I want us to build a small electric harvest platform for orchards: a low carrier that goes down the row with one fruit bin while two pickers work from it or walk beside it. The growers who buy it run it themselves and pay for every repair, so they have to be able to mend it in their own shed with ordinary tools. Middle price, about 150 a year.

A full bin weighs 400 kg, and each picker standing on the machine up to 100 kg. Bins are 1,200 by 1,000 mm with three runners, which lie along the long side on some and along the short side on others; we need to take both. One person must be able to set a full bin on the ground without a tractor. Keep the surface the bin stands on below 550 mm. Pickers need to reach fruit at 2.8 m and keep 12 kg of it at hand. The rows leave 1.3 m of width up to half a metre high and 2 m at head height. Parked, it may be 1.9 m long. Without the bin it should weigh no more than 260 kg.

It should do 2.5 km/h, turn on the spot, climb 25% with a full bin and nobody standing on it, and hold itself there with the power off. One charge has to last 8 hours. Growers have 24 V chargers, so stay with 24 V, and 1.2 kW of drive in total. Whoever walks beside it, on either side, must be able to steer and stop it; people will lean on the controls, so allow 100 N. It works at -5 to 45 °C, in rain and wet grass. We have the usual farm machinery shop: machining, welding, sheet and tube work and coating, plus suppliers for castings, forgings, mouldings, rubber, extrusions, printed parts and electronics.

The designer's answer:

## What the row and the bin demand

I design for 200 kg, but the pieces as detailed add up to about 232 kg. With a 400 kg bin and two pickers that makes about 830 kg, which I use for all loads.

- Corner load: 830 × 9.81 / 4 = 2.04 kN. With one wheel off the ground, the diagonal pair takes 4.1 kN each.
- Climb: 830 × 9.81 × 0.243 × 0.19 m / 2 = 188 Nm a side. Soft ground adds about 57, so 245 Nm.
- Turning on the spot: an estimated 320 Nm a side on turf and 420 on a road.

## Where bin, pickers and wheels go

| Choice | Taken | Alternative at the limits | Why it loses |
|---|---|---|---|
| Steering | Skid steer, twin tyres | Front twins turned 30° | It turns about a point 658 / tan 30° = 1,140 to the side, not on the spot |
| Setting the bin down | Tipping deck and ramp | Forks behind the rear axle | 400 kg × 0.6 m = 240 kg·m, against 232 × 0.33 = 77 from the machine |
| Picking height | Fixed ladders | Two rising platforms | Two more lifting drives to buy and repair |
| Ladder place | Front corners | Beside the wheels | A 365 step outside the tyres makes 1,780 wide; 1,300 is allowed |
| Energy | Two 12 V, 100 Ah gel batteries | Lithium | Dearer, and the 70 kg is useful low ballast |

The batteries lie across the vehicle between the axles, at a wheelbase of 658. The deck rises 5.5° toward the front: level at 390 it would hit the motor flanges, whose tops are at 404. Its rear stays low so that the ramp can reach the ground.

## Turning on the spot with 830 kg

Each side has a 600 W, 3,000 rpm motor, a 25:1 worm gearbox and a 15:45 chain stage, 75:1 in all. The wheels turn at 40 rpm, which is 2.9 km/h.

- Rated: 1.9 Nm × 75 × 0.77 = 110 Nm.
- Peak at 140 A for 10 s: 9 × 75 × 0.7 = 470 Nm; I rate it at 460.
- Gearbox: 460 / 3 = 153 Nm, with 160 allowed. The 0.7 is a guess; at 0.77 it would be 173, so the current limit has to be set from a measured torque.
- Link chain to the rear axle, if that axle has all the grip: 460 / 0.0487 = 9.4 kN, against 24 kN breaking load.
- Brake: 3 × 75 = 225 Nm against 188, before the worm's friction helps.

The stub axles are 30 mm, in two flange bearings each. With 2.04 kN on the outer tyre alone, the lever to the outer bearing is 269 mm: 549 Nm / 2,651 mm³ = 207 MPa. With a wheel lifted it doubles to about 415, so the axles are quenched and tempered 42CrMo4, which yields at 650 or more. Every turn reverses the stress, so fatigue at the bearing seats and keyway ends has to be worked out before release. Each aluminium hub has two keys. One key alone would press on it with 460 / 0.0175 / (30 × 3) = 292 MPa, above 6061's yield of about 275.

## A chassis without springs

Uneven ground twists the frame. Two spine plates 65 apart form a tunnel for the link chains, and its roof closes it into a box that takes the twist. I estimate 335 MPa at the worst spot with one wheel lifted. That is close to the yield of S355 and misses the 355 / 1.5 = 237 MPa that I allow. The sheet there has to be at least 335 / 237 = 1.4 times as thick; which sheets that takes, and what they add in weight, has to be worked out before the chassis is tested.

## Setting down a full bin

The deck turns on two cheek plates about a pivot 37 behind the rear axle and 139 high. A self-locking 6 kN actuator pushes 178 above it: 1,070 Nm. A bin taken at deck level needs 400 × 9.81 × 0.196 = 770 Nm at the start. At 25° of tilt the actuator's lever is down to 135, and the bin's centre, at first an estimated 0.85 m high, has swung 0.16 m behind the pivot: the actuator holds back 400 × 9.81 × 0.16 / 0.135 = 4.7 kN. With a bin lying lengthwise it is 0.25 m and 7.3 kN, so the actuator has to be one of 8 kN. The stroke of 69 takes 17 s. Two support wheels swing down with the deck, but land only at full tilt. A bin lying lengthwise is by then 0.29 m behind the rear axle: 400 × 0.29 = 116 kg·m against 77 from the machine; lying across it gives 79. The front wheels can lift from about 17°, with the support wheels still 29 clear. So these have to be let down before the deck tips, by a device still to be worked out.

The ramp then runs out to its full 475 under the bin's middle runner. The deck now slopes 30.5°, so the bin pushes with at most 400 × 9.81 × sin 30.5° = 2.0 kN; the ramp's drive gives 2.5. Two pawls hold the bin until the ground lays them flat, and the vehicle creeps away.

## Ladders and steering arm

Each ladder stands on an outrigger of 40 × 40 × 2.5 tube. With 100 kg on the top rung it bends at 981 N × 573 mm / 4,200 mm³ = 134 MPa.

The control box hangs on three friction swivels, up to 1.43 m from the shoulder. 100 N there plus the arm's own weight gives about 173 Nm, or 83 MPa in the hollow spindle; 6061 near a weld stands about 110, or 73 with the chassis's margin of 1.5, so the 28 journal has to grow to 30. The swivels should hold an estimated 26 Nm, about 18 N of sideways pull at full reach.

## How 150 a year is made

This volume suits cut, folded and sawn pieces in welding jigs. Only stock that is sawn to length gets a section of its own.

| Pieces | Material | Process | What it asks of the shape |
|---|---|---|---|
| Tubs, spines, bulkheads, webs | S355, 1.5 to 2 mm | Laser, brake, weld | Straight bends, drains for coating |
| Deck frame, outriggers, side rests | S355 tube and plate | Saw, laser, weld | Straight or mitred cuts |
| Deck, steps, covers, control box | 5052 | Laser, brake | Straight, simple folds |
| Chain guards | Galvanised DX51D, 1 mm | Laser, brake | No welding |
| Ladders, arm | 6061 tube | Saw, bend, weld | One bend per rail |
| Axles; hubs | 42CrMo4; 6061 | Turn; mill or broach keyways | Sprocket keyways open at the axle's inner end |
| Ramp; twin spacers | 6061; 6063 | Extrude, saw | Constant section |
| Ramp guides; idlers, arm bushes | Brass; acetal | Turn | Round |
| Controller hood | PA12 | Powder printing | 3 mm walls, pores sealed with paint |
| Crate covers, drop bottoms | Coated fabric | Cut, form, sew | Flat blanks |

Wheels, bearings, sprockets, chains, motors, gearboxes, brakes, actuators, batteries, crates and switches are bought, so growers can replace them.

## Power and cables

The plus lead of 35 mm² runs through a 150 A breaker and a contactor to a sealed controller. Motor leads are 16 mm² and cross the battery bay in grommets. The control cable runs inside the arm and through its hollow spindles, where branches can't catch it. Key switch and stop button both cut the contactor and the brakes' supply.

## Assembly and repair in a shed

Chassis, axles and link chains come first, then gearmotors, electrics, deck frame, wheels, arm, ladders, batteries and side rests. Slots under the gearbox screws tension the drive chains; idlers tension the link chains. A battery slides out sideways after the side rest's bolt, two knurled nuts and a plug.

## Check against the brief

| Target | Verdict |
|---|---|
| 400 kg bin, 100 kg a picker | Missed: the chassis reaches 335 MPa in twist against 237, and standing nose down with an empty bin it can tip under two pickers. Outriggers (134 of 237 MPa) and axles (415 of 650) stand it at rest, but axle fatigue is open; chassis twist, bearings, ladders and welds to be tested |
| Both kinds of bin; set down by one person | Both kinds fit; setting down is missed, as the machine can rear up until its rear support wheels land first, and a lengthwise bin overloads the 6 kN actuator; the rest to be tested |
| Bin stands below 550 mm | Met: 467 at the front |
| Fruit at 2.8 m | Met: third rung at 1.165 m plus 2 m of reach |
| 12 kg at hand | Met: a 27 litre crate holds about 15 kg |
| Width 1.3 m low, 2 m high | Met: about 1.2 with a bin's long side across, and 1.8 m, arm folded in |
| Length 1.9 m | Met if the front support wheels stay behind the arm's elbow: about 1.64 m, or 1.85 with a bin's long side lengthwise |
| 260 kg | To be checked: about 232 so far, 16% over my design mass; all changes still to come must stay within the other 28 |
| 2.5 km/h | Met: 2.9 |
| Turn on the spot | Torque suffices for 10 s; to be tested |
| 25% climb | Missed for all but short climbs: without pickers it takes 245 × 630 / 830 = 186 Nm, which exceeds the 110 Nm rating, and gearing for it would leave 2.9 × 110 / 186 = 1.7 km/h, so I ask the buyer how long the steepest climbs are; those over 10% are climbed in reverse, and tipping back is to be tested |
| Hold without power | Met: 225 against 188 Nm |
| 8 hours | To be tested: 80% of 2.4 kWh, all that lead batteries should give, allows 240 W on average, and full speed on soft ground takes at least 2 × 57 × 4.19 / 0.77 = 620. That makes 3 h of driving at most, so I ask the buyer how much of the day it drives; more needs bigger batteries |
| 24 V, 1.2 kW | Met |
| Steer and stop from either side | Reach suffices; handling past the ladders to be tested |
| 100 N on the controls | Pushed down: missed, 83 MPa in the shoulder's spindle against 73, until its journal is thicker; sideways against the end stops to be tested |
| Weather | Sealed controller and switches, coated steel; to be tested. Motor and controller heat at 45 °C and battery capacity at -5 have to be worked out |
| Shed repair | Bought units, screwed guards; to be tested |
| Middle price | Not costed: bought units and shop hours have to be priced before release |

Trade-offs, and what they leave open:

- The ladders stand 139 ahead of the front axle, and the bin is their counterweight. With an empty bin, two pickers lift the rear wheels at about 10% nose down. Load switches therefore limit speed to 0.8 km/h, and beyond 5% nose down a buzzer sounds and only backing up is allowed. Neither helps when it stands still, where carrying two pickers safely is missed until it has front support wheels ahead of the ladders, let down close to the ground before anyone climbs on; their place and ground clearance have to be worked out. Fixed ones that clear the foot of a 25% slope would land only once it had tipped about as far.
- At 25% nose up a full bin leaves little weight on the front wheels, so the controller halves its acceleration beyond 10%. With its long side lengthwise the bin's centre lies 100 further back, at deck level only 0.06 m ahead of the rear axle. With the centres of machine and bin an estimated 0.35 and 0.85 m high, the deck's slope leans the bin's back by another (0.85 - 0.39) × sin 5.5° = 0.04 m, which leaves 0.02. The front wheels then lift at (232 × 0.33 + 400 × 0.02) / (232 × 0.35 + 400 × 0.85) = 20%. The controller can't tell how a bin lies, so beyond 10% it allows any bin nose up only to creep back down; of the 10% left, a start at 0.3 m/s² takes 3. Steeper slopes are climbed in reverse and driven down nose first.
- The bin stands on its middle runner, and on that alone it would rock onto a tyre on side slopes over 15%. So a bar on each side, between the tyres and 405 to 595 from the middle, lies 3 under the outer runners of both kinds of bin. Its post stands in a socket on the chassis, so the deck tips without it. Half a full bin on the bar's end puts 1.96 kN × (1 + 168 / 107) × 84 mm / 2,090 mm³ = 202 MPa into the socket. The price is a bolt to undo before a battery cover, and the brake release behind it, can be reached.
- Ground clearance is only 82 mm.

The model that follows doesn't have the front support wheels, the thicker sheet, the earlier landing of the rear support wheels, the stronger tipping actuator or the thicker journal yet. These five, the buyer's answers about climbs and driving hours, and the sums, prices and tests left open above hold up its release.

design.py (build123d, millimetres) builds the pieces and their assembly, and ends with product, the parts list, where each made piece names the folder of its shop programs. Its other words: bodies: what moves as one, the first standing still; joins: how the copies of a body hold; joints: a tree, each at 0 in the pose drawn; stops: copies that meet at the end of a range; loops: pins that close a linkage; couples: gears, screws, belts and cables; followers: pushed along until they touch; rolls: how it runs on the floor; cables: drawn only; order: each copy with the way it comes from, and how far; show: about six seconds of the product at work; along: threaded on before the wire is fixed; carries: the load of its use; yearly: how many are made in a year; spec: the ratings, loads, sizes and flows of such a product; drives: what moves each axis; tools: tool points with their payload; unit: two parts of one bought reducer or screw. Part 1 of 5:

FILE: design.py
"""Electric orchard harvest platform: a skid-steered carrier for one fruit bin, with two ladders, two picking crates and a swinging control arm."""

import math
from collections import namedtuple

from build123d import *


def sin(angle):
    return math.sin(math.radians(angle))


def cos(angle):
    return math.cos(math.radians(angle))


def tan(angle):
    return math.tan(math.radians(angle))


# A length of rectangular tube along z. section: across x, across y, wall; start, end: mitre and bevel of the cuts.
Tube = namedtuple("Tube", "section length start end holes", defaults=((0, 0), (0, 0), ()))
Hole = namedtuple("Hole", "at along d depth")
Key = namedtuple("Key", "w h depth")  # depth: of its keyway in the shaft
SIDES = (-1, 1)  # left, right
CLEAR = {3: 3.4, 4: 4.5, 5: 5.5, 6: 6.6, 8: 9, 10: 11, 12: 13}  # clearance holes
PITCH = {3: 0.5, 4: 0.7, 5: 0.8, 6: 1, 8: 1.25, 10: 1.5, 12: 1.75}
TUBE_CORNER = 1.5  # outside corner radius, in walls
RIVET_NUT_D, RIVET_NUT_L = 6, 11  # M4
CLINCH = {3: (4.2, 6.3, 1.5), 4: (5.4, 7.9, 2), 6: (8.75, 11, 4)}  # hole, body and height of self-clinching nuts

# ---- Wheels and axles. Places along an axle count from the middle of the vehicle.
TYRE_R, TYRE_W, RIM_R, RIM_DISC = 190, 152, 112, 3  # 15 x 6.00
TREAD_BLOCKS, TREAD_DEPTH, TREAD_GROOVE = 56, 4, 4
AXLE_Z = TYRE_R
CHAIN_PITCH, ROLLER_D, CHAIN_H, CHAIN_IN, CHAIN_OUT = 12.7, 8.5, 11.8, 7.8, 15  # ISO 606 08B-1
WHEELBASE = 658  # a link chain of 128 links has 4.8 to spare
INNER_WHEEL, OUTER_WHEEL = 274, 450
STUD_CIRCLE, PILOT_D = 100, 60  # wheel face 4 x M10 on PCD 100
VALVE_R, VALVE_TURN, VALVE_Z, VALVE_TIP, VALVE_HOLE = 66, 45, 18, 44, 13  # an inner tyre's valve is lengthened through the outer rim's disc
AXLE_D, AXLE_PLAY, AXLE_START, AXLE_END, AXLE_TAP = 30, 0.03, 3, 280, 26
HUB_BORE, COLLAR_D, COLLAR_END, COLLAR_BLEND, SHOULDER_R = 35, 40, 228, (208, 222, 30), 1  # the blend: from, to and radius
KEY, HUB_KEY = Key(8, 7, 4), Key(10, 8, 5)  # DIN 6885; each hub and sprocket on an axle has two, facing each other
HUB_KEYWAY, HUB_KEY_L, HUB_KEY_AT, LONG_KEYWAY_END, KEY_TURNS = 3.3, 40, 256, 147, (0, 180)
HUB_BOSS_D, HUB_FLANGE_D, HUB_FLANGE, HUB_END = 56, 120, 16, 280.5
HUB_WASHER_D, HUB_WASHER_T = 46, 4
TWIN_BORE, TWIN_WALL, TWIN_LOBE, TWIN_WEB = PILOT_D + 0.4, 2, 17.5, 3
HUB_FACE = INNER_WHEEL - RIM_DISC / 2
TWIN_L = OUTER_WHEEL - INNER_WHEEL - RIM_DISC
BEARING_HOLES, BEARING_FLANGE, BEARING_RING, BEARING_SCREW_AT = 90.5, 12, 33, 28  # two-bolt flange unit SBLF206
DOUBLER_T, DOUBLER_HOLE, DOUBLER_REACH, DOUBLER_R, DOUBLER_FOOT = 2, 52, 72, 16, 60  # the diamond plate under each bearing; the front ones have a foot

# ---- Chassis
SHEET, THIN, BEND_R, RELIEF = 2, 1.5, 2, 3
SETBACK = SHEET + BEND_R
TUB_X, FLOOR_Z, TUB_REAR, TUB_FRONT = 167, 118, -105, 800
KEEL_Z = 88  # the floor under the batteries and the large sprockets
REAR_WALL_Z, REAR_NOTCH, REAR_SIDE_Z, REAR_SHOULDER, FRONT_SIDE_Z = 265, (30, 235), 309, -60, 353
BATTERY, BATTERY_POST = (306, 173, 211), (123, 55, 26)  # group 27, 225 high over its posts; a post's place, and its height with lug and boot
BATTERY_X, BATTERY_Y, TRAY_X, TRAY_W, TRAY_NOSE, TRAY_WINDOW = 190, WHEELBASE / 2, 343, 184, 14, (256, 128)
TRAY_REAR, TRAY_FRONT = BATTERY_Y - TRAY_W / 2, BATTERY_Y + TRAY_W / 2
SPINE_X, SPINE_Z, HORN_FOOT, HORN_CAP, ROOF_Y, WEB_Y, WEB_DRAIN = 32.5, REAR_WALL_Z, 690, (100, 36), 147, 545, 12
REAR_WEB_LAND, REAR_WEB_Z, REAR_WEB_HOLE = 12, 180, (90, 175, 50)  # its flat top at the spine, its height at the wall; the hole's x, z and size
TAB_Z, COVER_TAB, COVER_TAB_W, PLUG_Z, PLUG_TAB, PLUG_TAB_W = 334, (250, 335), 25, 306, (128, 190), 54
BRIDGE_X, BRIDGE_Z, CABLE_Z, CABLE_SLOT, BAY_WINDOW, BAY_WINDOW_Z = 44, 376, 353.5, (68, 28), (120, 70), 205
FRONT_T, FRONT_Z, SKIRT_Z, ARM_CABLE_Z, LADDER_CABLE_Z, ARM_CABLE_D, GROMMET_HOLE = 4, 446, 250, 307, 283, 6, 14
REST_X, REST_Y, REST_SEAT, BUFFER, BUFFER_STUD = 159, 490, (32, 60), (30, 25), 20
DRIVE_GUARD_STEPS, DRIVE_GUARD_DROP = [(WEB_Y - 4, 131), (678, 114), (779, 123), (798, TUB_X)], 28  # from each y on it reaches in to that x
DRIVE_GUARD_HOLES = [(y, FRONT_SIDE_Z - 15) for y in (570, 780)]
TIE_W, TIE_T, GUARD_Z, GUARD_TIES, GUARD_T = 20, 8, 256, (70, 130, WEB_Y + 10, 745), 1
REAR_GUARD, FRONT_GUARD, GUARD_FOLD, GUARD_NOSE = (-8, ROOF_Y - 1), (WEB_Y + 1, TUB_FRONT - 2), 27, 100
IDLER_Y, IDLER_D, IDLER_STUD, IDLER_HEAD, IDLER_TAP = 216, 34, 22, (26, 2), 24  # each link chain has its own, under its lower run
IDLER_LIFT, IDLER_RANGE, IDLER_WINDOW, IDLER_PLATE = 34, (22, 76), 26, (40, 14, 3)  # the range takes up a wheelbase 1 off and 0.6% of wear
COVER_X, COVER_START, COVER_HALF, COVER_R, COVER_GAP, COVER_SCREW = 350, 176, 170, 10, 8, (300, 106)
COVER_TOE = (55, 30, 6)  # two of these drop into the tray: place, width and depth
BIN_REST, BIN_REST_X, BIN_REST_TOP, BIN_REST_START, BIN_REST_BOLT = (30, 30, 2), 500, 428, 300, 320  # a bar on a post at each side, 3 under a bin's outer runner
SIDE_SOCKET, SIDE_SOCKET_Z = Tube((35, 35, 1.5), 260, holes=[Hole((0, -17.5, BIN_REST_BOLT - TUB_X), (0, 1, 0), CLEAR[10], 3)]), 140
BIN_REST_Y, BIN_REST_Z = TRAY_FRONT + SIDE_SOCKET.section[0] / 2, SIDE_SOCKET_Z - 1  # its arm lies on the socket's floor
REST_ARM = Tube(BIN_REST, BIN_REST_X - BIN_REST_START, end=(0, -45), holes=[Hole((0, -15, BIN_REST_BOLT - BIN_REST_START), (0, 1, 0), CLEAR[10], 3)])
REST_POST = Tube(BIN_REST, BIN_REST_TOP - BIN_REST[1] - BIN_REST_Z, (-45, 0))
REST_BAR = Tube(BIN_REST, 190)
SOCKET_Z, SOCKET_HALF, SOCKET_BOLTS = 424.5, 170, (40, 140)
LADDER_SOCKET = Tube((45, 45, 2), 2 * SOCKET_HALF, holes=[Hole((0, -22.5, SOCKET_HALF + s * x), (0, 1, 0), CLEAR[10], 3) for s in SIDES for x in SOCKET_BOLTS])
SOCKET_Y = TUB_FRONT + FRONT_T + LADDER_SOCKET.section[0] / 2

# ---- Drives: 3000 rpm / 25 x 15 / 45 = 40 rpm, which is 2.9 km/h
WORM_RATIO, DRIVE_TEETH, AXLE_TEETH, LINK_TEETH = 25, 15, 45, 24
GEARBOX_X, GEARBOX_FOOT, WORM_OFFSET, MOTOR_FACE, OUTPUT_D = 78, 60, 50, 80, 25  # size 50 worm gearbox
GEARBOX_HOLES = [(x, z) for x in (-35, 35) for z in (-28, 52)]
OUTPUT_Y, OUTPUT_Z = TUB_FRONT - GEARBOX_FOOT, 302  # a chain of 54 links
MOTOR_D, MOTOR_L, MOTOR_FLANGE, MOTOR_CIRCLE, MOTOR_PILOT, MOTOR_SHAFT = 100, 180, 104, 115, 95, 14  # B5 flange FF115
BRAKE_D, BRAKE_L, BRAKE_CIRCLE = 87, 40, 72
RELEASE_AT, RELEASE_DIP, RELEASE_BOSS, RELEASE_L, RELEASE_SLOT = 28, 30, 58, 120, (36, 18)  # each brake's handle comes out behind a battery cover
LINK_CHAIN_X, DRIVE_CHAIN_X, TOOTH_W, SPROCKET_L, AXLE_SPROCKET_L, SPROCKET_SCREW_AT = 11, 138.5, 7.2, 28, 45, 13

# ---- Deck. Its places are (x, s, n): across, along the slope from the rear axle, and above its top.
DECK_Z, DECK_SLOPE, DECK_TILT, DECK_T, DECK_R = 390, 5.5, 25, 3, 4
WING_X, WING_TIP, WING_END, TIP_X, TONGUE_X, DECK_FRONT = 340, -347, 630, 303, 175, 802
WINDOW_X, REAR_WINDOW_END, FRONT_WINDOW = 148, 246, (366, 719)
WING_FOLD, WING_EDGE = 70, [(WING_TIP, 16), (-240, 42), (20, 26), (225, 32), (326, 50), (580, 38), (WING_END, 34)]  # s, depth
STAND_HOLES = [(193, -72), (230, 5)]  # for the work stand's four screws
RAIL_X, RAIL_START, RAIL_END, RAIL_SCREWS = 156, -200, 795, (-150, 280, 380, 680)
BEARERS, BEARER_SCREW_X = (261, 600), 310
PANEL_T, PANEL_X, REAR_PANEL, FRONT_PANEL = 2, 169, (RAIL_START, 329.5), (330.5, RAIL_END)  # they lie between the deck and its rails
DECK_RAIL = Tube((30, 50, 1.5), RAIL_END - RAIL_START, holes=[Hole((0, 25, s - RAIL_START), (0, -1, 0), RIVET_NUT_D, 3) for s in RAIL_SCREWS])
RAIL_IN, RAIL_OUT, RAIL_TOP = RAIL_X - 15, RAIL_X + 15, -DECK_T - PANEL_T
RAIL_BOTTOM = RAIL_TOP - DECK_RAIL.section[1]
CROSS_MEMBER = Tube((30, 20, 1.5), 2 * RAIL_IN)
WING_BEARER = Tube((20, 50, 1.5), 135, end=(0, 45), holes=[Hole((0, 25, BEARER_SCREW_X - RAIL_OUT), (0, -1, 0), RIVET_NUT_D, 3)])
REAR_BEAM, BEAM_TOP = Tube((40, 50, 2), 2 * RAIL_OUT, holes=[Hole((0, -25, RAIL_OUT + s * 150), (0, 1, 0), 8, 3) for s in SIDES]), -30  # its drains
RIB_EAR, RIB_BOLT = (55, 18, 62, 95), (42, 134)  # each leg's rib widens behind the beam: to that width, from, to and back, down from its top; its bolt's place
PLATE_T, FORK_X, FORK_W, FORK_H = 6, (123, 150), 28, 72
RIB_W, RIB_Z, RIB_H, LEG_GUSSET = (18, 34), 168, 186, (36, 138, 165, 280)  # the gusset: its width, and its foot, knee and top
TAIL_S, TAIL_ANGLE, TAIL_L, TAIL_DEPTH, TAIL_T = -215, 34, 178, (48, 12), 5  # the rib under each wing tip
PIVOT_Y, PIVOT_Z, PIVOT_BAR_D, PIVOT_BAR_X, PIVOT_D, PIVOT_BUSH_D, PIVOT_TAP = -37, 139, 20, 169.5, 16, 18, 24
STRUT_Y, PIVOT_BOSS = -85, 20  # each cheek reaches on under the rear bearing, so that the support wheels land just as the deck is fully tipped
SUPPORT_X, SUPPORT_Y, SUPPORT_Z, SUPPORT_D, SUPPORT_W, SUPPORT_SLEEVE, SPACER_D = 236, -252, 148, 112, 38, 42, 26
ANCHOR_Y, ANCHOR_Z, LUG_S, LUG_N, LUG_X, PIN_HOLE, PIN_D, CLIP_D, CLIP_T = 210, 316, -178, -55, 13, 12, 11.75, 10, 1.2
ANCHOR_EAR, STROKE = 16, 69

# ---- Ramp. It lies under the panels and slides out over the rear beam, under the bin's middle runner; two pawls at its tip hold the bin.
RAMP_W, RAMP_H, RAMP_L, RAMP_SKIN, RAMP_ROOM, RAMP_FIN, RAMP_STROKE = 111, 20, 780, 2.5, 70, (73, 6), 475  # the fins: half the width over them, and thickness
RAMP_N = RAIL_TOP - 0.5 - RAMP_H / 2
RAMP_BOTTOM = RAMP_N - RAMP_H / 2
MEMBERS = [(306, RAMP_BOTTOM - 0.5), (744, RAIL_TOP)]  # s and top of the cross members
GUIDE_S, GUIDE_D, GUIDE_NECK, GUIDE_H, GUIDE_PAD_T, GUIDE_PLAY = (-182, 40), 36, 16, 19, 8, 0.4
GUIDE_X = RAMP_FIN[0] + GUIDE_PLAY + GUIDE_NECK / 2
PAWL_X, PAWL_D, PAWL_PLAY, PAWL_SEAT, PAWL_PIN, PAWL_PIN_AT = 46, 14, 0.2, 90, 5, 80
PAWL_T, PAWL_L, PAWL_BLADE, PAWL_TAIL, PAWL_TURN = 8, 37, (42, 15), (72, 10), 45  # blade and tail: reach and width at the tip
PAWL_TOE, PAWL_KNEE = 15.5, (21, 15, 26)  # the tail's lead-in: where it starts, and its knee's place and radius
PAWL_REST = math.degrees(math.asin((RAMP_N - BEAM_TOP) / math.hypot(PAWL_TAIL[0], PAWL_T / 2)) - math.atan2(PAWL_T / 2, PAWL_TAIL[0]))  # with its tail on the rear beam
SHOE_T, SHOE_SPAN, SHOE_SCREW = 4, (-26, 42), (20, 30)
TRACK_X, TRACK, TRACK_HEAD, TRACK_EAR_S, CARRIAGE_L, CARRIAGE_SCREW = -121, (36, 20), (650, 46, 38), 716, 44, 12  # the head: s, length and height
TRACK_S, TRACK_N = GUIDE_S[1] + PLATE_T / 2, RAMP_N - 0.5
CARRIAGE_S, CARRIAGE_X = GUIDE_S[1] + GUIDE_D / 2 + 4 + CARRIAGE_L / 2 + RAMP_STROKE, (RAMP_W / 2 + RAMP_FIN[0]) / 2


def on_deck(s, n):
    """The y and z of a place on the deck."""
    return s * cos(DECK_SLOPE) - n * sin(DECK_SLOPE), DECK_Z + s * sin(DECK_SLOPE) + n * cos(DECK_SLOPE)


LUG_Y, LUG_Z = on_deck(LUG_S, LUG_N)
ACTUATOR_L = math.hypot(LUG_Y - ANCHOR_Y, LUG_Z - ANCHOR_Z)
LEG_Y = on_deck(RAIL_START - REAR_BEAM.section[0], BEAM_TOP - REAR_BEAM.section[1])[0] - 10

# ---- Ladders. Heights count along the ladder from its foot point, just above the step.
FOOT_X, FOOT_Y, FOOT_Z, LADDER_YAW, LADDER_LEAN = 531, 797, 480, 8, 9
LADDER_W, LADDER_BOTTOM, LADDER_TOP, KINK, SPLAY, KINK_R = 500, -70, 1380, 707, 9, 200
RAIL_SECTION, RUNG_SECTION = (50, 20, 2), (40, 25, 2)
RUNG_PITCH, FIRST_RUNG, TOP_RUNG = 237, 207, 1358
RAIL_Y = (LADDER_W - RAIL_SECTION[1]) / 2
FOOT_HOLES, FOOT_PLATE_TOP, FOOT_PLATE_T = (-40, 0, 40, 80), 105, 6
FOOT_RAIL_Y = RAIL_Y - KINK * tan(SPLAY)
CRATE_BOLTS, CRATE_BAR_Z, CRATE_BAR_D, CRATE_BAR_WALL, CRATE_BAR, CRATE_PLATE_T = (1280, 1320), 1845, 25, 3, (-203, 259), 8
BAR_END_D, BAR_END_T = 34, 3  # keeps the hooks on the bar
CRATE_BAR_Y = LADDER_W / 2 + CRATE_PLATE_T + CRATE_BAR_D / 2
STEP_T, STEP_R, STEP_Z, STEP_SPAN, STEP_HALF, STEP_LIP, STEP_SCREWS = 3, 4, 474, (-345, 12), 105, 20, ((-270, 70), (0, 70))
OUTRIGGER_SECTION, OUTRIGGER_START, OUTRIGGER_Z = (40, 40, 2.5), 15, SOCKET_Z - 0.5
CLAMP_BAR, LOAD_SWITCH, LOAD_SWITCH_X = (20, 8, SOCKET_BOLTS[1] + 12), (40, 22, 12), 205  # the bar: width, thickness and outer end
FOOT_GUSSET, FOOT_GUSSET_Y = (90, 27, 4), 13.5
FOOT_TUBE_SECTION = (30, 70, 2)
FOOT_TUBE_Z = STEP_Z - FOOT_TUBE_SECTION[1] / 2


def between_rails(height, inset=0):
    """Half the clear width between the rails at that height."""
    if height > KINK:
        return RAIL_Y - RAIL_SECTION[1] / 2
    return FOOT_RAIL_Y + height * tan(SPLAY) - (RAIL_SECTION[1] / 2 + inset) / cos(SPLAY)


RUNG_HEIGHTS = [FIRST_RUNG + k * RUNG_PITCH for k in range(5)] + [TOP_RUNG]
RUNGS = [Tube(RUNG_SECTION, 2 * between_rails(h), (0, -SPLAY * (h < KINK)), (0, SPLAY * (h < KINK))) for h in RUNG_HEIGHTS]
FOOT_HALF = between_rails((FOOT_TUBE_Z - FOOT_Z) * cos(LADDER_LEAN), FOOT_PLATE_T)
FOOT_CUT = [math.degrees(math.atan(tan(SPLAY) * f(LADDER_LEAN))) for f in (sin, cos)]
FOOT_TUBE = Tube(FOOT_TUBE_SECTION, 2 * FOOT_HALF, (FOOT_CUT[0], -FOOT_CUT[1]), (-FOOT_CUT[0], FOOT_CUT[1]),
                 [Hole((0, 35, FOOT_HALF + s * STEP_SCREWS[1][1]), (0, -1, 0), RIVET_NUT_D, 3) for s in SIDES])
STEP_BAR = Tube((30, 30, 1.5), 186, holes=[Hole((0, 15, 93 + s * STEP_SCREWS[0][1]), (0, -1, 0), RIVET_NUT_D, 3) for s in SIDES])
OUTRIGGER_END = FOOT_X - FOOT_TUBE_SECTION[0] / 2 / cos(LADDER_YAW) - (SOCKET_Y - FOOT_Y) * tan(LADDER_YAW)
OUTRIGGERS = {s: Tube(OUTRIGGER_SECTION, OUTRIGGER_END - OUTRIGGER_START, end=(-s * LADDER_YAW, 0), holes=[Hole((0, -20, x - OUTRIGGER_START), (0, 1, 0), CLEAR[10], 4) for x in SOCKET_BOLTS]) for s in SIDES}
OUTRIGGER_BOTTOM = OUTRIGGER_Z - OUTRIGGER_SECTION[1] / 2

# ---- Crates. Their places count from the middle of the rim; +y is toward the ladder.
CRATE = (490, 284, 240)
CRATE_WALL, CRATE_POST, CRATE_RIB, CRATE_RECESS, CRATE_BAYS, CRATE_RIBS = 18, 56, 4, 14, 4, (-30, -74, -126, -176, -215)
CRATE_TILT, CRATE_AT = 9, {-1: 6, 1: 50}
FOAM_T, PAD_TOP, PAD_DROP, PAD_R, CLOTH = 5, 11, 42, 10, 1
HOOK_X, HOOK_Z, HOOK_T, HOOK_R, HOOK_PLAY, HOOK_SCREWS = 217, 26, 3, 3, 0.5, (-62, -92)
PAD_BEHIND_BAR = (HOOK_Z + CRATE[2] + PAD_TOP - PAD_R) * sin(CRATE_TILT) + PAD_R + CLOTH - CRATE_PLATE_T - CRATE_BAR_D / 2
HOOK_Y = CRATE[1] / 2 + FOAM_T - PAD_R + PAD_BEHIND_BAR / cos(CRATE_TILT)  # the lower pad leans on the ladder's rail
STRAP_W, STRAP_Y = 25, 62
PEG_Z, PEG_D, PEG_L, PEG_EYE = -190, 8, 9, 12  # the drop bottom's two eyes hang on these

# ---- Control arm. Its first two links lie in one upright plane through the shoulder.
SHOULDER_Y, SHOULDER_Z, ARM_AZIMUTH, WRIST_AZIMUTH = 890, 404, 56, -91
LOWER_SECTION, ARM_SECTION, BARREL_SECTION = (35, 35, 3), (35, 35, 2), (40, 40, 2)
REACH, RETURN, LINK_1_RISE, LINK_2_LEAN, LINK_3_FALL = 455, 430, 20, 38, 9
SPINDLE_FLANGE_D, SPINDLE_FLANGE, JOURNAL_D, JOURNAL, SPINDLE_THREAD, SPINDLE_L, SPINDLE_BORE = 56, 12, 28, 51.5, 16, 69, 9
FLATS, FLATS_L = 24, 3  # they turn the thrust washer with the spindle, so that nothing works on the nut
BLOCK, BLOCK_H, BUSH_D, BUSH_FLANGE_D, BUSH_FLANGE, BUSH_L, JOURNAL_PLAY = 40, 45, 31, 36, 2, 18, 0.2
STOP_W, STOP_T, SWING = 20, 8, 180
THRUST_WASHER, DISC_SPRING = 4, (31.5, 16.3, 1.75, 2.05)  # DIN 2093 A 31.5, pressed from 2.45 to 2.05 high: 3 kN, which holds 26 Nm
SHOULDER_RANGE, ELBOW_RANGE, WRIST_RANGE = (-ARM_AZIMUTH, SWING - ARM_AZIMUTH), (-SWING / 2, SWING / 2), (-SWING / 2, SWING / 2)
SHOULDER_STUB = Tube(LOWER_SECTION, 20, end=(-(90 - LINK_1_RISE) / 2, 0))
KNEE_STUB = Tube(ARM_SECTION, 12, end=(LINK_2_LEAN / 2, 0))
LINK_1 = Tube(LOWER_SECTION, (REACH - BLOCK / 2) / cos(LINK_1_RISE), ((90 - LINK_1_RISE) / 2, 0), (-LINK_1_RISE, 0))
LINK_2 = Tube(ARM_SECTION, RETURN / sin(LINK_2_LEAN), (-LINK_2_LEAN / 2, 0), (-LINK_2_LEAN / 2, 0))
LINK_HOLE, LINK_HOLE_AT = 16, 754
LINK_3 = Tube(BARREL_SECTION, 775, (LINK_3_FALL, 0), holes=[Hole((-20, 0, LINK_HOLE_AT), (1, 0, 0), LINK_HOLE, 8)])
BARREL_HOLE, BARREL_GROMMET = 35, 12
BARREL = Tube(BARREL_SECTION, 52, holes=[Hole((20, 0, BARREL_HOLE), (-1, 0, 0), BARREL_GROMMET, 8)])
ARM_BRACKET = Tube((BLOCK, 50, 2), SHOULDER_Y - BLOCK / 2 - TUB_FRONT - FRONT_T)  # it drains under the block
LINK_1_Z = SHOULDER_Z + SPINDLE_FLANGE + SHOULDER_STUB.length
ELBOW_Z = 668
LINK_2_Z = ELBOW_Z + SPINDLE_FLANGE + KNEE_STUB.length
LINK_2_TOP = LINK_2_Z + RETURN / tan(LINK_2_LEAN)
WRIST_Z = LINK_2_TOP + KNEE_STUB.length + SPINDLE_FLANGE
LINK_3_Z = WRIST_Z + 72
BOX, BOX_AT, BOX_TILT, BOX_CABLE = (122, 145, 68), (800, -101), 21, -30
BOX_GASKET, BOX_FRAME, BOX_LAND, BOX_SCREW = (1.5, 1.25), (7, 5), 13, (53, 64.5)  # the gasket free and squeezed; the frame's width and thickness
BOX_FOOT = SHEET + BOX_GASKET[1]
JOYSTICK_HOLE, JOYSTICK_SCREW, PANEL_Z = 40, 25, 38  # across, half the screw square, height of the switches
REAR_CONTROLS, SIDE_CONTROLS = {"timer": (-45, 6.2), "speed": (5, 10.2), "stop": (46, 16.2)}, {"key": (-25, 16.2), "deck": (10, 6.2)}  # place, hole
FRONT_CONTROLS = {"buzzer": (8, 16.2)}

# ---- Electrics. The controller's places count from the middle of its board.
CONTROLLER_X, CONTROLLER_Y, SINK_Z = -99.5, 22, 264
SINK, SINK_BASE, FIN_T, FIN_PITCH, SINK_SCREW = (124, 240, 12), 4, 2, 13, (39, 113)
BOARD, BOARD_T, BOARD_R = (114, 200), 1.6, 3
BOARD_SCREWS = [*((x, y) for x in (-52, 52) for y in (-94, 94)), *((x, y) for x in (-3, 52) for y in (15, 67))]  # the inner four draw the bridges onto the gap pad
GAP_PAD, GAP_PAD_AREA, BOARD_GAP = 3, (3, -11, 33, 93), 2.5
POSTS = {"left A": (46, 80), "left B": (46, 54), "right A": (46, 28), "right B": (46, 2), "plus": (46, -24), "minus": (-45, 79)}
POST_D, POST_NECK, POST_H, POST_PIN, POST_RING, LUG_REACH, LUG_T = 18, 14, 28, 6, 2, 19, 3
HEADER_AT, HEADER, HEADER_FLANGE, HEADER_PITCH, HEADER_HOLE, HEADER_H, PLUG_H = (6, -82), (64, 22), (77, 32, 3), 4, 1.6, 32, 50  # AMPSEAL, 35 poles
HOOD_ROOM, HOOD_WALL, HOOD_PLAY, HOOD_GASKET = 18, 3, 1.5, (3, 2)  # the gasket free and squeezed
BOARD_Z = SINK_Z + BOARD_GAP
PLUG_X, PLUG_Y, PLUG, PLUG_SCREWS, PLUG_WIRES = 130, TRAY_REAR + 31, (53, 79.5, 25.4), (12, 40.6), 12.7  # SB 175; its two holes lie 28.6 apart
CONTACTOR_AT, BREAKER_AT, BREAKER_KNOB, SWITCHGEAR_SCREW = (10, 292), (125, 230), 18, 18
REAR_PANEL_PARTS = {"control breaker": (50, 249, 10), "charge breaker": (78, 249, 10), "charge socket": (62, 218, 20)}  # on the rear wall: x, z and thread
SENSOR_X, SENSOR_Y, SENSOR_L = 156, 212, 50
CONTACT_GRIP = 0.03

# Frames whose z points that way; y is up in the first four.
RIGHT, BACK = Plane.YZ.location, Plane.XZ.location
LEFT, FORWARD = Rot(0, 0, 180) * RIGHT, Rot(0, 0, 180) * BACK
DOWN = Rot(180, 0, 0)
OUT = {-1: LEFT, 1: RIGHT}


# ======== Sketch and feature helpers
def outline(*corners):
    """A face through corners (x, y), or (x, y, radius) where one is rounded."""
    points, runs = [Vector(c[0], c[1]) for c in corners], []
    for k, corner in enumerate(corners):
        here = points[k]
        if len(corner) < 3:
            runs.append((here,))
            continue
        a, b = (points[k - 1] - here).normalized(), (points[(k + 1) % len(points)] - here).normalized()
        half = math.acos(a.dot(b)) / 2
        runs.append((here + a * (corner[2] / math.tan(half)), here + (a + b).normalized() * corner[2] * (1 / math.sin(half) - 1), here + b * (corner[2] / math.tan(half))))
    edges = []
    for run, following in zip(runs, runs[1:] + runs[:1]):
        if len(run) == 3:
            edges.append(Edge.make_three_point_arc(*run))
        if (following[0] - run[-1]).length > 1e-6:
            edges.append(Edge.make_line(run[-1], following[0]))
    face = Face(Wire(edges))
    return face if face.normal_at().Z > 0 else -face


def both_halves(*corners):
    """The corners of a right half, followed by those of the left."""
    return [*corners, *((-c[0], *c[1:]) for c in reversed(corners))]


def fold(sheet, a, b, angle, thick=SHEET, radius=BEND_R):
    """An edge bend along a to b of a sheet whose underside lies in that plane, with the metal on the right; a positive angle folds up.
    Gives the bend, and the plane of the leg's underside (x along a to b, y out along the leg)."""
    start, end, up = sheet.from_local_coords(a), sheet.from_local_coords(b), sheet.z_dir
    along = (end - start).normalized()
    centre = start + up * (thick + radius if angle > 0 else -radius)
    edge = Face(Wire.make_polygon([start, end, end + up * thick, start + up * thick]))
    turn = Axis((0, 0, 0), along)
    return Solid.revolve(edge, abs(angle), Axis(centre, along if angle > 0 else -along)), Plane(centre + (start - centre).rotate(turn, angle), along, up.rotate(turn, angle))


def turned(profile):
    """A piece revolved about z from a profile of (radius, z)."""
    with BuildPart() as piece:
        with BuildSketch(Plane.XZ):
            add(outline(*profile))
        revolve(axis=Axis.Z)
    return piece.part


def plate(corners, thick, holes=()):
    """A flat piece with round holes (x, y, d)."""
    with BuildPart() as piece:
        with BuildSketch():
            add(outline(*corners))
            for x, y, d in holes:
                with Locations((x, y)):
                    Circle(d / 2, mode=Mode.SUBTRACT)
        extrude(amount=thick)
    return piece.part


def rectangle(x0, y0, x1, y1, radius=None):
    return [(x, y, radius) if radius else (x, y) for x, y in ((x0, y0), (x1, y0), (x1, y1), (x0, y1))]


def sawn(tube):
    """A length of tube with its two saw cuts and its holes."""
    w, h, wall = tube.section
    with BuildPart() as piece:
        with BuildSketch(Plane.XY.offset(-w - h)):
            RectangleRounded(w, h, TUBE_CORNER * wall)
            RectangleRounded(w - 2 * wall, h - 2 * wall, (TUBE_CORNER - 1) * wall, mode=Mode.SUBTRACT)
        extrude(amount=tube.length + 2 * (w + h))
        for z, (mitre, bevel), keep in ((0, tube.start, Keep.TOP), (tube.length, tube.end, Keep.BOTTOM)):
            split(bisect_by=Plane((0, 0, z), z_dir=(-tan(mitre), -tan(bevel), 1)), keep=keep)
        for hole in tube.holes:
            with BuildSketch(Plane(hole.at, z_dir=hole.along)):
                Circle(hole.d / 2)
            extrude(amount=hole.depth, mode=Mode.SUBTRACT)
    return piece.part


def upright(side, x, y, z, thick):
    """The frame of a plate across the vehicle, centred on y, whose own x points to that side and whose y points up."""
    return Pos(side * x, y + side * thick / 2, z) * (BACK if side > 0 else FORWARD)


def polar(radius, angle):
    return radius * cos(angle), radius * sin(angle)


def pitch_radius(teeth):
    return CHAIN_PITCH / 2 / sin(180 / teeth)


UP = (Align.CENTER, Align.CENTER, Align.MIN)
HANG = (Align.CENTER, Align.CENTER, Align.MAX)
IDLER_Z = AXLE_Z - pitch_radius(LINK_TEETH) + IDLER_LIFT - CHAIN_H / 2 - IDLER_D / 2 - 0.1
IDLER_SLOT_Z, IDLER_TRAVEL = IDLER_Z - IDLER_LIFT + sum(IDLER_RANGE) / 2, IDLER_RANGE[1] - IDLER_RANGE[0]


# ======== Chassis
BEARING_CROSS = [polar(BEARING_HOLES / 2, 90 * k) for k in range(4)]  # an outer bearing lies level and an inner one upright, so that a driver reaches its screws through the wall


def axle_holes(y, d, screws):
    """The holes (y, z, d) for an axle and for bearing screws."""
    return [(y, AXLE_Z, d), *((y + a, AXLE_Z + b, CLEAR[10]) for a, b in screws)]


FLOOR, KEEL, FLOOR_X, WALL_Z = Plane.XY.offset(FLOOR_Z), Plane.XY.offset(KEEL_Z - SHEET), TUB_X - SETBACK, FLOOR_Z + SETBACK
CONTACTOR_HOLES, BREAKER_HOLES = ([(at + s * SWITCHGEAR_SCREW, z) for s in SIDES] for at, z in (CONTACTOR_AT, BREAKER_AT))
PIVOT_HOLE = (PIVOT_Y, PIVOT_Z, PIVOT_BAR_D + 0.2)


def make_rear_tub():
    """Its two upright corners are welded shut. The window in each side lets a socket spanner reach an idler; the rear wall carries the breakers and the charging socket."""
    rear = TUB_REAR + SETBACK
    corner_x, corner_y = FLOOR_X - RELIEF, rear + RELIEF
    side = [(corner_y, WALL_Z), (TRAY_REAR, WALL_Z), (TRAY_REAR, REAR_SIDE_Z), (REAR_SHOULDER, REAR_SIDE_Z, 15), (TUB_REAR, REAR_WALL_Z), (TUB_REAR, WALL_Z + RELIEF), (corner_y, WALL_Z + RELIEF)]
    wall_x = TUB_X - SHEET - 0.4
    with BuildPart() as tub:
        with BuildSketch(FLOOR):
            add(outline(*both_halves((corner_x, rear), (corner_x, corner_y), (FLOOR_X, corner_y), (FLOOR_X, TRAY_REAR))))
            with Locations([(s * 100, 200) for s in SIDES]):  # drains
                Circle(6, mode=Mode.SUBTRACT)
        extrude(amount=SHEET)
        add(fold(FLOOR, (FLOOR_X, TRAY_REAR), (FLOOR_X, corner_y), 90)[0])
        add(fold(FLOOR, (-FLOOR_X, corner_y), (-FLOOR_X, TRAY_REAR), 90)[0])
        add(fold(FLOOR, (corner_x, rear), (-corner_x, rear), 90)[0])
        for x, more in ((-TUB_X, []), (TUB_X - SHEET, [(y, z, CLEAR[5]) for y, z in CONTACTOR_HOLES])):
            with BuildSketch(Plane.YZ.offset(x)):
                add(outline(*side))
                for y, z, d in [*axle_holes(0, AXLE_D + 4, BEARING_CROSS), PIVOT_HOLE, *more]:
                    with Locations((y, z)):
                        Circle(d / 2, mode=Mode.SUBTRACT)
                with Locations((IDLER_Y - 3, IDLER_SLOT_Z)):
                    SlotCenterToCenter(IDLER_TRAVEL, IDLER_WINDOW + 3, rotation=90, mode=Mode.SUBTRACT)
            extrude(amount=SHEET)
        with BuildSketch(Plane.XZ.offset(-TUB_REAR - SHEET)):
            add(outline(*both_halves((corner_x, WALL_Z), (corner_x, WALL_Z + RELIEF), (wall_x, WALL_Z + RELIEF), (wall_x, REAR_WALL_Z), (REAR_NOTCH[0], REAR_WALL_Z), (*REAR_NOTCH, 15))))
            for x, z, d in [(*BREAKER_AT, BREAKER_KNOB + 0.5), *((x, z, CLEAR[5]) for x, z in BREAKER_HOLES), *((x, z, d + 0.3) for x, z, d in REAR_PANEL_PARTS.values())]:
                with Locations((x, z)):
                    Circle(d / 2, mode=Mode.SUBTRACT)
        extrude(amount=SHEET)
    return tub.part


def make_front_tub():
    foot = KEEL_Z + BEND_R
    with BuildPart() as tub:
        with BuildSketch(KEEL):
            add(outline(*rectangle(0, TRAY_FRONT, FLOOR_X, TUB_FRONT)))
            with Locations((100, 460), (100, 760)):  # drains
                Circle(6, mode=Mode.SUBTRACT)
        extrude(amount=SHEET)
        add(fold(KEEL, (FLOOR_X, TUB_FRONT), (FLOOR_X, TRAY_FRONT), 90)[0])
        with BuildSketch(Plane.YZ.offset(TUB_X - SHEET)):
            add(outline((TRAY_FRONT, foot), (TUB_FRONT, foot), (TUB_FRONT, FRONT_SIDE_Z), (TRAY_FRONT, FRONT_SIDE_Z, 5)))
            for y, z, d in [*axle_holes(WHEELBASE, AXLE_D + 4, BEARING_CROSS), *((y, z, CLINCH[6][0]) for y, z in DRIVE_GUARD_HOLES)]:
                with Locations((y, z)):
                    Circle(d / 2, mode=Mode.SUBTRACT)
            with Locations((OUTPUT_Y - MOTOR_FACE - MOTOR_L - RELEASE_AT, OUTPUT_Z + WORM_OFFSET - (TUB_X - SHEET / 2 - GEARBOX_X) * tan(RELEASE_DIP))):  # for the brake's handle
                SlotOverall(*RELEASE_SLOT, mode=Mode.SUBTRACT)
        extrude(amount=SHEET)
        mirror(about=Plane.YZ)
    return tub.part


def make_buffer_seat():
    return plate(rectangle(-REST_SEAT[0] / 2, -REST_SEAT[1] / 2, REST_SEAT[0] / 2, REST_SEAT[1] / 2, 4), TIE_T, [(0, 0, 8)])


def drive_guard(side):
    """Lies on the tub's outer face (z = 0) and reaches in over the drive chain, close round the gearbox."""
    low, high = sorted(side * DRIVE_GUARD_STEPS[k][0] for k in (0, -1))
    edge = [(side * y - low, TUB_X - GUARD_T - x) for (start, x), (end, _) in zip(DRIVE_GUARD_STEPS, DRIVE_GUARD_STEPS[1:]) for y in (start, end)][::-side]
    with BuildPart() as guard:
        add(plate([(low, -DRIVE_GUARD_DROP, 4), (high, -DRIVE_GUARD_DROP, 4), (high, 0), (low, 0)], GUARD_T, [(side * y, z - FRONT_SIDE_Z, CLEAR[6]) for y, z in DRIVE_GUARD_HOLES]))
        bend, leg = fold(Plane.XY, (low, 0), (high, 0), -90, GUARD_T, GUARD_T)
        add(bend)
        with BuildSketch(leg):
            add(outline((0, 0), (high - low, 0), *((*corner, 3) for corner in edge)))
        extrude(amount=GUARD_T)
    return guard.part


def make_left_drive_guard():
    return drive_guard(-1)


def make_right_drive_guard():
    return drive_guard(1)


def make_spine_plate():
    """One wall of the chain tunnel, drawn in y and z: a keel down to the battery tray, an ear for the actuator, and a horn behind the ladders' socket."""
    floor, horn, rear, upright_screws = FLOOR_Z + SHEET, FRONT_Z - FRONT_T, TUB_REAR + SHEET, BEARING_CROSS[1::2]
    with BuildPart() as spine:
        with BuildSketch():
            add(outline((rear + RELIEF, floor), (TRAY_REAR, floor), (TRAY_REAR, KEEL_Z), (TUB_FRONT, KEEL_Z), (TUB_FRONT, horn), (TUB_FRONT - HORN_CAP[1], horn),
                        (HORN_FOOT, SPINE_Z, 20), (TRAY_REAR, SPINE_Z), (TRAY_REAR, ANCHOR_Z + ANCHOR_EAR), (ANCHOR_Y - ANCHOR_EAR, ANCHOR_Z + ANCHOR_EAR, 15), (ANCHOR_Y - ANCHOR_EAR, SPINE_Z, 6),
                        (rear, SPINE_Z), (rear, floor + RELIEF)))
            for y, z, d in [*axle_holes(0, DOUBLER_HOLE, upright_screws), *axle_holes(WHEELBASE, DOUBLER_HOLE, upright_screws), PIVOT_HOLE, (ANCHOR_Y, ANCHOR_Z, PIN_HOLE + 0.5)]:
                with Locations((y, z)):
                    Circle(d / 2, mode=Mode.SUBTRACT)
            with Locations((IDLER_Y, IDLER_SLOT_Z)):
                SlotCenterToCenter(IDLER_TRAVEL, CLEAR[10], rotation=90, mode=Mode.SUBTRACT)
        extrude(amount=THIN)
    return spine.part


def make_tunnel_roof():
    """Closes the tunnel from web to web into a box that takes the chassis' twist."""
    rear, front = ROOF_Y + THIN + BEND_R, WEB_Y - THIN - BEND_R
    lip = SPINE_Z - THIN - BEND_R - (GUARD_Z - TIE_T)
    with BuildPart() as roof:
        add(plate(rectangle(-SPINE_X, rear, SPINE_X, front), THIN))
        for a, b in (((SPINE_X, rear), (-SPINE_X, rear)), ((-SPINE_X, front), (SPINE_X, front))):
            bend, leg = fold(Plane.XY, a, b, -90, THIN)
            add(bend)
            with BuildSketch(leg):
                add(outline(*rectangle(0, 0, 2 * SPINE_X, lip)))
            extrude(amount=THIN)
    return roof.part


def make_horn_cap():
    half, deep = HORN_CAP
    return plate(both_halves((half, 0), (half, -10, 4), (SPINE_X + 9, -deep, 4)), FRONT_T)


def make_tub_web():
    """Ties a spine to the tub's wall, and rises round the motor to keep fingers from the drive chain."""
    inner, outer = SPINE_X + THIN, TUB_X - SHEET
    beside, under, top = GEARBOX_X + MOTOR_D / 2 + 4, OUTPUT_Z + WORM_OFFSET - MOTOR_D / 2 - MOTOR_BOX[1], FRONT_SIDE_Z - 2
    return plate([(inner, KEEL_Z), (outer - WEB_DRAIN, KEEL_Z), (outer, KEEL_Z + WEB_DRAIN), (outer, top), (beside, top, 3), (beside, under, 25), (GEARBOX_X - 25, under, 10), (inner, SPINE_Z)], THIN)


def make_rear_web():
    """Leads a rear wheel's load from the tub's wall into the roofed tunnel."""
    inner, outer, floor = SPINE_X + THIN, TUB_X - SHEET, FLOOR_Z + SHEET
    return plate([(inner, floor), (outer - WEB_DRAIN, floor), (outer, floor + WEB_DRAIN), (outer, REAR_WEB_Z), (inner + REAR_WEB_LAND, SPINE_Z, 10), (inner, SPINE_Z)], THIN, [REAR_WEB_HOLE])


DOUBLER_CORNERS = [(*polar(DOUBLER_REACH, 90 * k), DOUBLER_R) for k in range(4)]
DOUBLER_HOLES = [(0, 0, DOUBLER_HOLE), *((x, y, CLEAR[10]) for x, y in BEARING_CROSS)]


def make_bearing_doubler():
    return plate(DOUBLER_CORNERS, DOUBLER_T, DOUBLER_HOLES)


def make_front_doubler():
    """Its foot reaches down to the deeper front floor."""
    return plate([*DOUBLER_CORNERS[:3], *((s * DOUBLER_FOOT / 2, KEEL_Z + BEND_R - AXLE_Z, 3) for s in SIDES)], DOUBLER_T, DOUBLER_HOLES)


def make_anchor_seat():
    """Takes the actuator's thrust from both lugs into the spines and the bulkhead."""
    return plate(rectangle(-SPINE_X, SPINE_Z, SPINE_X, ANCHOR_Z + ANCHOR_EAR), TIE_T)


def make_anchor_lug():
    root = TRAY_REAR - TIE_T - ANCHOR_Y
    return plate([(root, -ANCHOR_EAR), (root, ANCHOR_EAR), (-ANCHOR_EAR, ANCHOR_EAR, 15), (-ANCHOR_EAR, -ANCHOR_EAR, 15)], PLATE_T, [(0, 0, PIN_HOLE)])


def bulkhead(*tabs):
    """A wall of the battery bay, drawn in x and z. Each tab along its top: (from, to, top, width, fold, holes), a hole being (x, out from the bend, d)."""
    notch, top = SPINE_X + THIN, []
    for a, b, z, *_ in tabs:
        gap = RELIEF * (z < REAR_SIDE_Z)
        top += [(b + gap, REAR_SIDE_Z), (b + gap, z - THIN - BEND_R), (a - gap, z - THIN - BEND_R), (a - gap, REAR_SIDE_Z)]
    with BuildPart() as wall:
        with BuildSketch():
            add(outline((0, SPINE_Z), (notch, SPINE_Z), (notch, KEEL_Z), (TRAY_X, KEEL_Z), (TRAY_X, REAR_SIDE_Z, 5), *top, (BRIDGE_X + 8, REAR_SIDE_Z, 10), (BRIDGE_X, BRIDGE_Z, 12), (0, BRIDGE_Z)))
            add(outline(*rectangle(TUB_X + 30, SIDE_SOCKET_Z + 28, TRAY_X - 22, REAR_SIDE_Z - 28, 15)), mode=Mode.SUBTRACT)
            with Locations((0, CABLE_Z)):
                SlotOverall(*CABLE_SLOT, mode=Mode.SUBTRACT)
            with Locations((BAY_X, BAY_WINDOW_Z)):
                SlotOverall(*BAY_WINDOW, rotation=90, mode=Mode.SUBTRACT)
        extrude(amount=THIN)
        for a, b, z, width, angle, holes in tabs:
            bend, leg = fold(Plane.XY, (a, z - THIN - BEND_R), (b, z - THIN - BEND_R), angle, THIN)
            add(bend)
            with BuildSketch(leg):
                add(outline((0, 0), (b - a, 0), (b - a, width, 4), (0, width, 4)))
                for x, out, d in holes:
                    with Locations((x - a, out)):
                        Circle(d / 2, mode=Mode.SUBTRACT)
            extrude(amount=THIN)
        mirror(about=Plane.YZ)
    return wall.part


COVER_SEAT = (*COVER_TAB, TAB_Z, COVER_TAB_W, 90, [(COVER_SCREW[0], COVER_SCREW[1] - TRAY_W / 2 - BEND_R, 6)])
PLUG_SEAT = (*PLUG_TAB, PLUG_Z, PLUG_TAB_W, -90, [(PLUG_X + at, PLUG_Y - TRAY_REAR - THIN - BEND_R, CLINCH[6][0]) for at in PLUG_SCREWS])


def make_rear_bulkhead():
    return bulkhead(COVER_SEAT, PLUG_SEAT)


def make_front_bulkhead():
    return bulkhead(COVER_SEAT)


def make_battery_tray():
    """Flat, so that a battery slides out without being lifted."""
    with BuildPart() as tray:
        with BuildSketch():
            add(outline(*both_halves((TRAY_X, -TRAY_W / 2), (TRAY_X + TRAY_NOSE, TRAY_NOSE - TRAY_W / 2, 4), (TRAY_X + TRAY_NOSE, TRAY_W / 2 - TRAY_NOSE, 4), (TRAY_X, TRAY_W / 2))))
            with GridLocations(BATTERY_X * 2, 0, 2, 1):
                RectangleRounded(*TRAY_WINDOW, 20, mode=Mode.SUBTRACT)
            with GridLocations(2 * COVER_X - THIN, 2 * COVER_TOE[0], 2, 2):
                Rectangle(THIN + 1.5, COVER_TOE[1] + 2, mode=Mode.SUBTRACT)
        extrude(amount=THIN)
    return tray.part


def make_front_skirt():
    """Shuts the front tub below the front plate."""
    return plate(rectangle(-TUB_X - 3, KEEL_Z - SHEET - 2, TUB_X + 3, SKIRT_Z, 2), GUARD_T)


def make_sensor_bracket():
    return plate(rectangle(SENSOR_X - TUB_X, -12, 12, 12, 3), SHEET, [(0, 0, 8.5)])


def make_front_plate():
    """Carries both gearboxes."""
    with BuildPart() as front:
        with BuildSketch():
            add(outline(*both_halves((TUB_X + 3, SKIRT_Z, 3), (TUB_X + 3, FRONT_Z, 3))))
            with Locations([(s * GEARBOX_X + x, OUTPUT_Z + z) for s in SIDES for x, z in GEARBOX_HOLES]):
                SlotCenterToCenter(10, CLEAR[8], rotation=90, mode=Mode.SUBTRACT)
            with Locations((0, ARM_CABLE_Z), (0, LADDER_CABLE_Z)):
                Circle(GROMMET_HOLE / 2, mode=Mode.SUBTRACT)
        extrude(amount=FRONT_T)
    return front.part


BAY_HALF = (TUB_X - SHEET - SPINE_X - THIN) / 2
BAY_X = TUB_X - SHEET - BAY_HALF
SPINE_TIE_HOLES = [(0, 0, 6)]
BAY_TIE_HOLES = [(CONTROLLER_X + BAY_X + s * SINK_SCREW[0], 0, 6) for s in SIDES]


def make_spine_tie():
    return plate(rectangle(-SPINE_X, -TIE_W / 2, SPINE_X, TIE_W / 2), TIE_T, SPINE_TIE_HOLES)


def make_bay_tie():
    return plate(rectangle(-BAY_HALF, -TIE_W / 2, BAY_HALF, TIE_W / 2), TIE_T, BAY_TIE_HOLES)


def make_ladder_socket():
    return sawn(LADDER_SOCKET)


def make_side_socket():
    return sawn(SIDE_SOCKET)


def make_rest_arm():
    return sawn(REST_ARM)


def make_rest_post():
    return sawn(REST_POST)


def make_rest_bar():
    """Keeps a bin from rocking onto a tyre."""
    return sawn(REST_BAR)


def make_arm_bracket():
    return sawn(ARM_BRACKET)


PIVOT_BAR_L = PIVOT_BAR_X - SPINE_X


def make_pivot_bar():
    """Reaches from a spine out through the tub's wall."""
    r = PIVOT_BAR_D / 2
    return turned([(0, 0), (r - 0.5, 0), (r, 0.5), (r, PIVOT_BAR_L - 0.5), (r - 0.5, PIVOT_BAR_L), (6, PIVOT_BAR_L), (6, PIVOT_BAR_L - PIVOT_TAP), (0, PIVOT_BAR_L - PIVOT_TAP)])


def guard_plate(span):
    return plate(rectangle(1 - SPINE_X, span[0], SPINE_X - 1, span[1]), GUARD_T, [(0, y, CLEAR[6]) for y in GUARD_TIES if span[0] < y < span[1]])


def make_front_chain_guard():
    return guard_plate(FRONT_GUARD)


def make_rear_chain_guard():
    x, rear = SPINE_X - 1, REAR_GUARD[0]
    with BuildPart() as guard:
        add(guard_plate(REAR_GUARD))
        bend, leg = fold(Plane.XY, (x, rear), (-x, rear), -GUARD_FOLD, GUARD_T, GUARD_T)
        add(bend)
        with BuildSketch(leg):
            add(outline((0, 0), (2 * x, 0), (2 * x, GUARD_NOSE, 4), (0, GUARD_NOSE, 4)))
        extrude(amount=GUARD_T)
    return guard.part


def bush_profile(bore, d, length, edge=0.5):
    return [(bore / 2, 0), (d / 2 - edge, 0), (d / 2, edge), (d / 2, length - edge), (d / 2 - edge, length), (bore / 2, length)]


IDLER_STUD_L = SPINE_X - 0.5
IDLER_PROFILE = bush_profile(IDLER_STUD, IDLER_D, IDLER_STUD_L - IDLER_HEAD[1] - 0.3)
IDLER_STUD_PROFILE = [(5, 0), (IDLER_STUD / 2 - 0.6, 0), (IDLER_STUD / 2 - 0.1, 0.5), (IDLER_STUD / 2 - 0.1, IDLER_STUD_L - IDLER_HEAD[1]), (IDLER_HEAD[0] / 2, IDLER_STUD_L - IDLER_HEAD[1]),
                      (IDLER_HEAD[0] / 2, IDLER_STUD_L), (0, IDLER_STUD_L), (0, IDLER_TAP), (5, IDLER_TAP)]


def make_idler_roller():
    return turned(IDLER_PROFILE)


def make_idler_stud():
    """Its bolt clamps it in the spine's slot."""
    return turned(IDLER_STUD_PROFILE)


def make_idler_plate():
    """Backs the spine round that slot."""
    wide, margin, thick = IDLER_PLATE
    with BuildPart() as backing:
        with BuildSketch():
            RectangleRounded(wide, IDLER_TRAVEL + CLEAR[10] + 2 * margin, 6)
            SlotCenterToCenter(IDLER_TRAVEL, CLEAR[10], rotation=90, mode=Mode.SUBTRACT)
        extrude(amount=thick)
    return backing.part

def make_battery_cover():
    """Drawn for the right side, about the middle of the battery bay; it also holds the battery down."""
    edge, top = COVER_X - THIN - COVER_R, Plane.XY.offset(TAB_Z)
    notch_y, notch_z, foot = TRAY_W / 2 - 3, SIDE_SOCKET_Z + 21, KEEL_Z + 1
    near, far, toe = COVER_TOE[0] - COVER_TOE[1] / 2, COVER_TOE[0] + COVER_TOE[1] / 2, KEEL_Z - COVER_TOE[2]
    with BuildPart() as cover:
        with BuildSketch(top):
            add(outline((COVER_START, -COVER_HALF, 12), (edge, -COVER_HALF), (edge, COVER_HALF), (COVER_START, COVER_HALF, 12)))
            with Locations([(COVER_SCREW[0], s * COVER_SCREW[1]) for s in SIDES]):
                Circle(CLEAR[6] / 2, mode=Mode.SUBTRACT)
        extrude(amount=THIN)
        add(fold(top, (edge, COVER_HALF), (edge, -COVER_HALF), -90, THIN, COVER_R)[0])
        with BuildSketch(Plane.YZ.offset(COVER_X - THIN)):
            add(outline(*both_halves((near, foot), (near, toe, 3), (far, toe, 3), (far, foot), (notch_y, foot, 5), (notch_y, notch_z, 5), (COVER_HALF, notch_z), (COVER_HALF, TAB_Z - COVER_R))))
            with Locations([(s * WHEELBASE / 2, AXLE_Z) for s in SIDES]):
                Circle(TYRE_R + COVER_GAP - 2, mode=Mode.SUBTRACT)
        extrude(amount=THIN)
    return cover.part


BATTERY_PAD, BATTERY_PAD_AT = (70, 50, 39), (222, -7)  # closed-cell foam; it is squeezed into the 35 over the battery, between its leads


def make_battery_pad():
    return plate(rectangle(-BATTERY_PAD[0] / 2, -BATTERY_PAD[1] / 2, BATTERY_PAD[0] / 2, BATTERY_PAD[1] / 2), BATTERY_PAD[2])


# ======== Axles, hubs and twin spacers; z runs outward from the middle of the vehicle
SEAT_R, HUB_SEAT_R = (AXLE_D - AXLE_PLAY) / 2, (HUB_BORE - AXLE_PLAY) / 2
AXLE_PROFILE = [(0, AXLE_START), (SEAT_R - 1, AXLE_START), (SEAT_R, AXLE_START + 1), (SEAT_R, COLLAR_BLEND[0], COLLAR_BLEND[2]), (COLLAR_D / 2, COLLAR_BLEND[1]), (COLLAR_D / 2, COLLAR_END),
                (HUB_SEAT_R, COLLAR_END, SHOULDER_R), (HUB_SEAT_R, AXLE_END - 1), (HUB_SEAT_R - 1, AXLE_END), (5, AXLE_END), (5, AXLE_END - AXLE_TAP), (0, AXLE_END - AXLE_TAP)]
AXLE_KEYWAYS = [(KEY, AXLE_D, AXLE_START - KEY.w, LONG_KEYWAY_END), (HUB_KEY, HUB_BORE, HUB_KEY_AT - HUB_KEY_L / 2, HUB_KEY_AT + HUB_KEY_L / 2)]  # key, shaft, from, to


def make_axle():
    """With 2.1 kN on the outer tyre alone it bends at 190 MPa in the blend and 110 at the hub's shoulder."""
    with BuildPart() as axle:
        add(turned(AXLE_PROFILE))
        for size, d, a, b in AXLE_KEYWAYS:
            for s in SIDES:
                with BuildSketch(Plane((0, s * (d / 2 - size.depth), 0), (0, 0, 1), (0, s, 0))):
                    with Locations(((a + b) / 2, 0)):
                        SlotOverall(b - a, size.w)
                extrude(amount=size.h, mode=Mode.SUBTRACT)
    return axle.part


HUB_BACK, HUB_LEAD = HUB_FACE - HUB_FLANGE, SHOULDER_R + 0.2
HUB_PROFILE = [(HUB_BORE / 2, COLLAR_END + HUB_LEAD), (HUB_BORE / 2 + HUB_LEAD, COLLAR_END), (HUB_BOSS_D / 2 - 1, COLLAR_END), (HUB_BOSS_D / 2, COLLAR_END + 1), (HUB_BOSS_D / 2, HUB_BACK - 3), (HUB_BOSS_D / 2 + 3, HUB_BACK),
               (HUB_FLANGE_D / 2 - 1, HUB_BACK), (HUB_FLANGE_D / 2, HUB_BACK + 1), (HUB_FLANGE_D / 2, HUB_FACE - 1), (HUB_FLANGE_D / 2 - 1, HUB_FACE), (PILOT_D / 2, HUB_FACE), (PILOT_D / 2, HUB_END - 1),
               (PILOT_D / 2 - 1, HUB_END), (HUB_BORE / 2, HUB_END)]
STUDS = [polar(STUD_CIRCLE / 2, 90 * k) for k in range(4)]
HUB_CLOCK = 45  # the wheel bolts stand clear of the keyways


def make_hub():
    with BuildPart() as hub:
        add(turned(HUB_PROFILE))
        with BuildSketch(Plane.XY.offset(COLLAR_END)):
            Rectangle(HUB_BORE + 2 * HUB_KEYWAY, HUB_KEY.w)
            with PolarLocations(STUD_CIRCLE / 2, 4, HUB_CLOCK):
                Circle(5)
        extrude(amount=HUB_END - COLLAR_END, mode=Mode.SUBTRACT)
    return hub.part


def washer(bore, d, thick):
    return turned(rectangle(bore / 2, 0, d / 2, thick))


def make_hub_washer():
    return washer(CLEAR[10], HUB_WASHER_D, HUB_WASHER_T)


def make_twin_spacer():
    """A length of extruded section. Four long bolts clamp both rims and this spacer to the hub, so that no weld turns under load."""
    with BuildPart() as spacer:
        with BuildSketch():
            Circle(TWIN_BORE / 2 + TWIN_WALL)
            for angle in (0, 90):
                Rectangle(STUD_CIRCLE, TWIN_WEB, rotation=angle)
            with Locations(STUDS):
                Circle(TWIN_LOBE / 2)
                Circle(CLEAR[10] / 2, mode=Mode.SUBTRACT)
            Circle(TWIN_BORE / 2, mode=Mode.SUBTRACT)
        extrude(amount=TWIN_L)
    return spacer.part


# ======== Deck
RAIL_SCREW_PLACES = [(s * RAIL_X, at) for s in SIDES for at in RAIL_SCREWS]
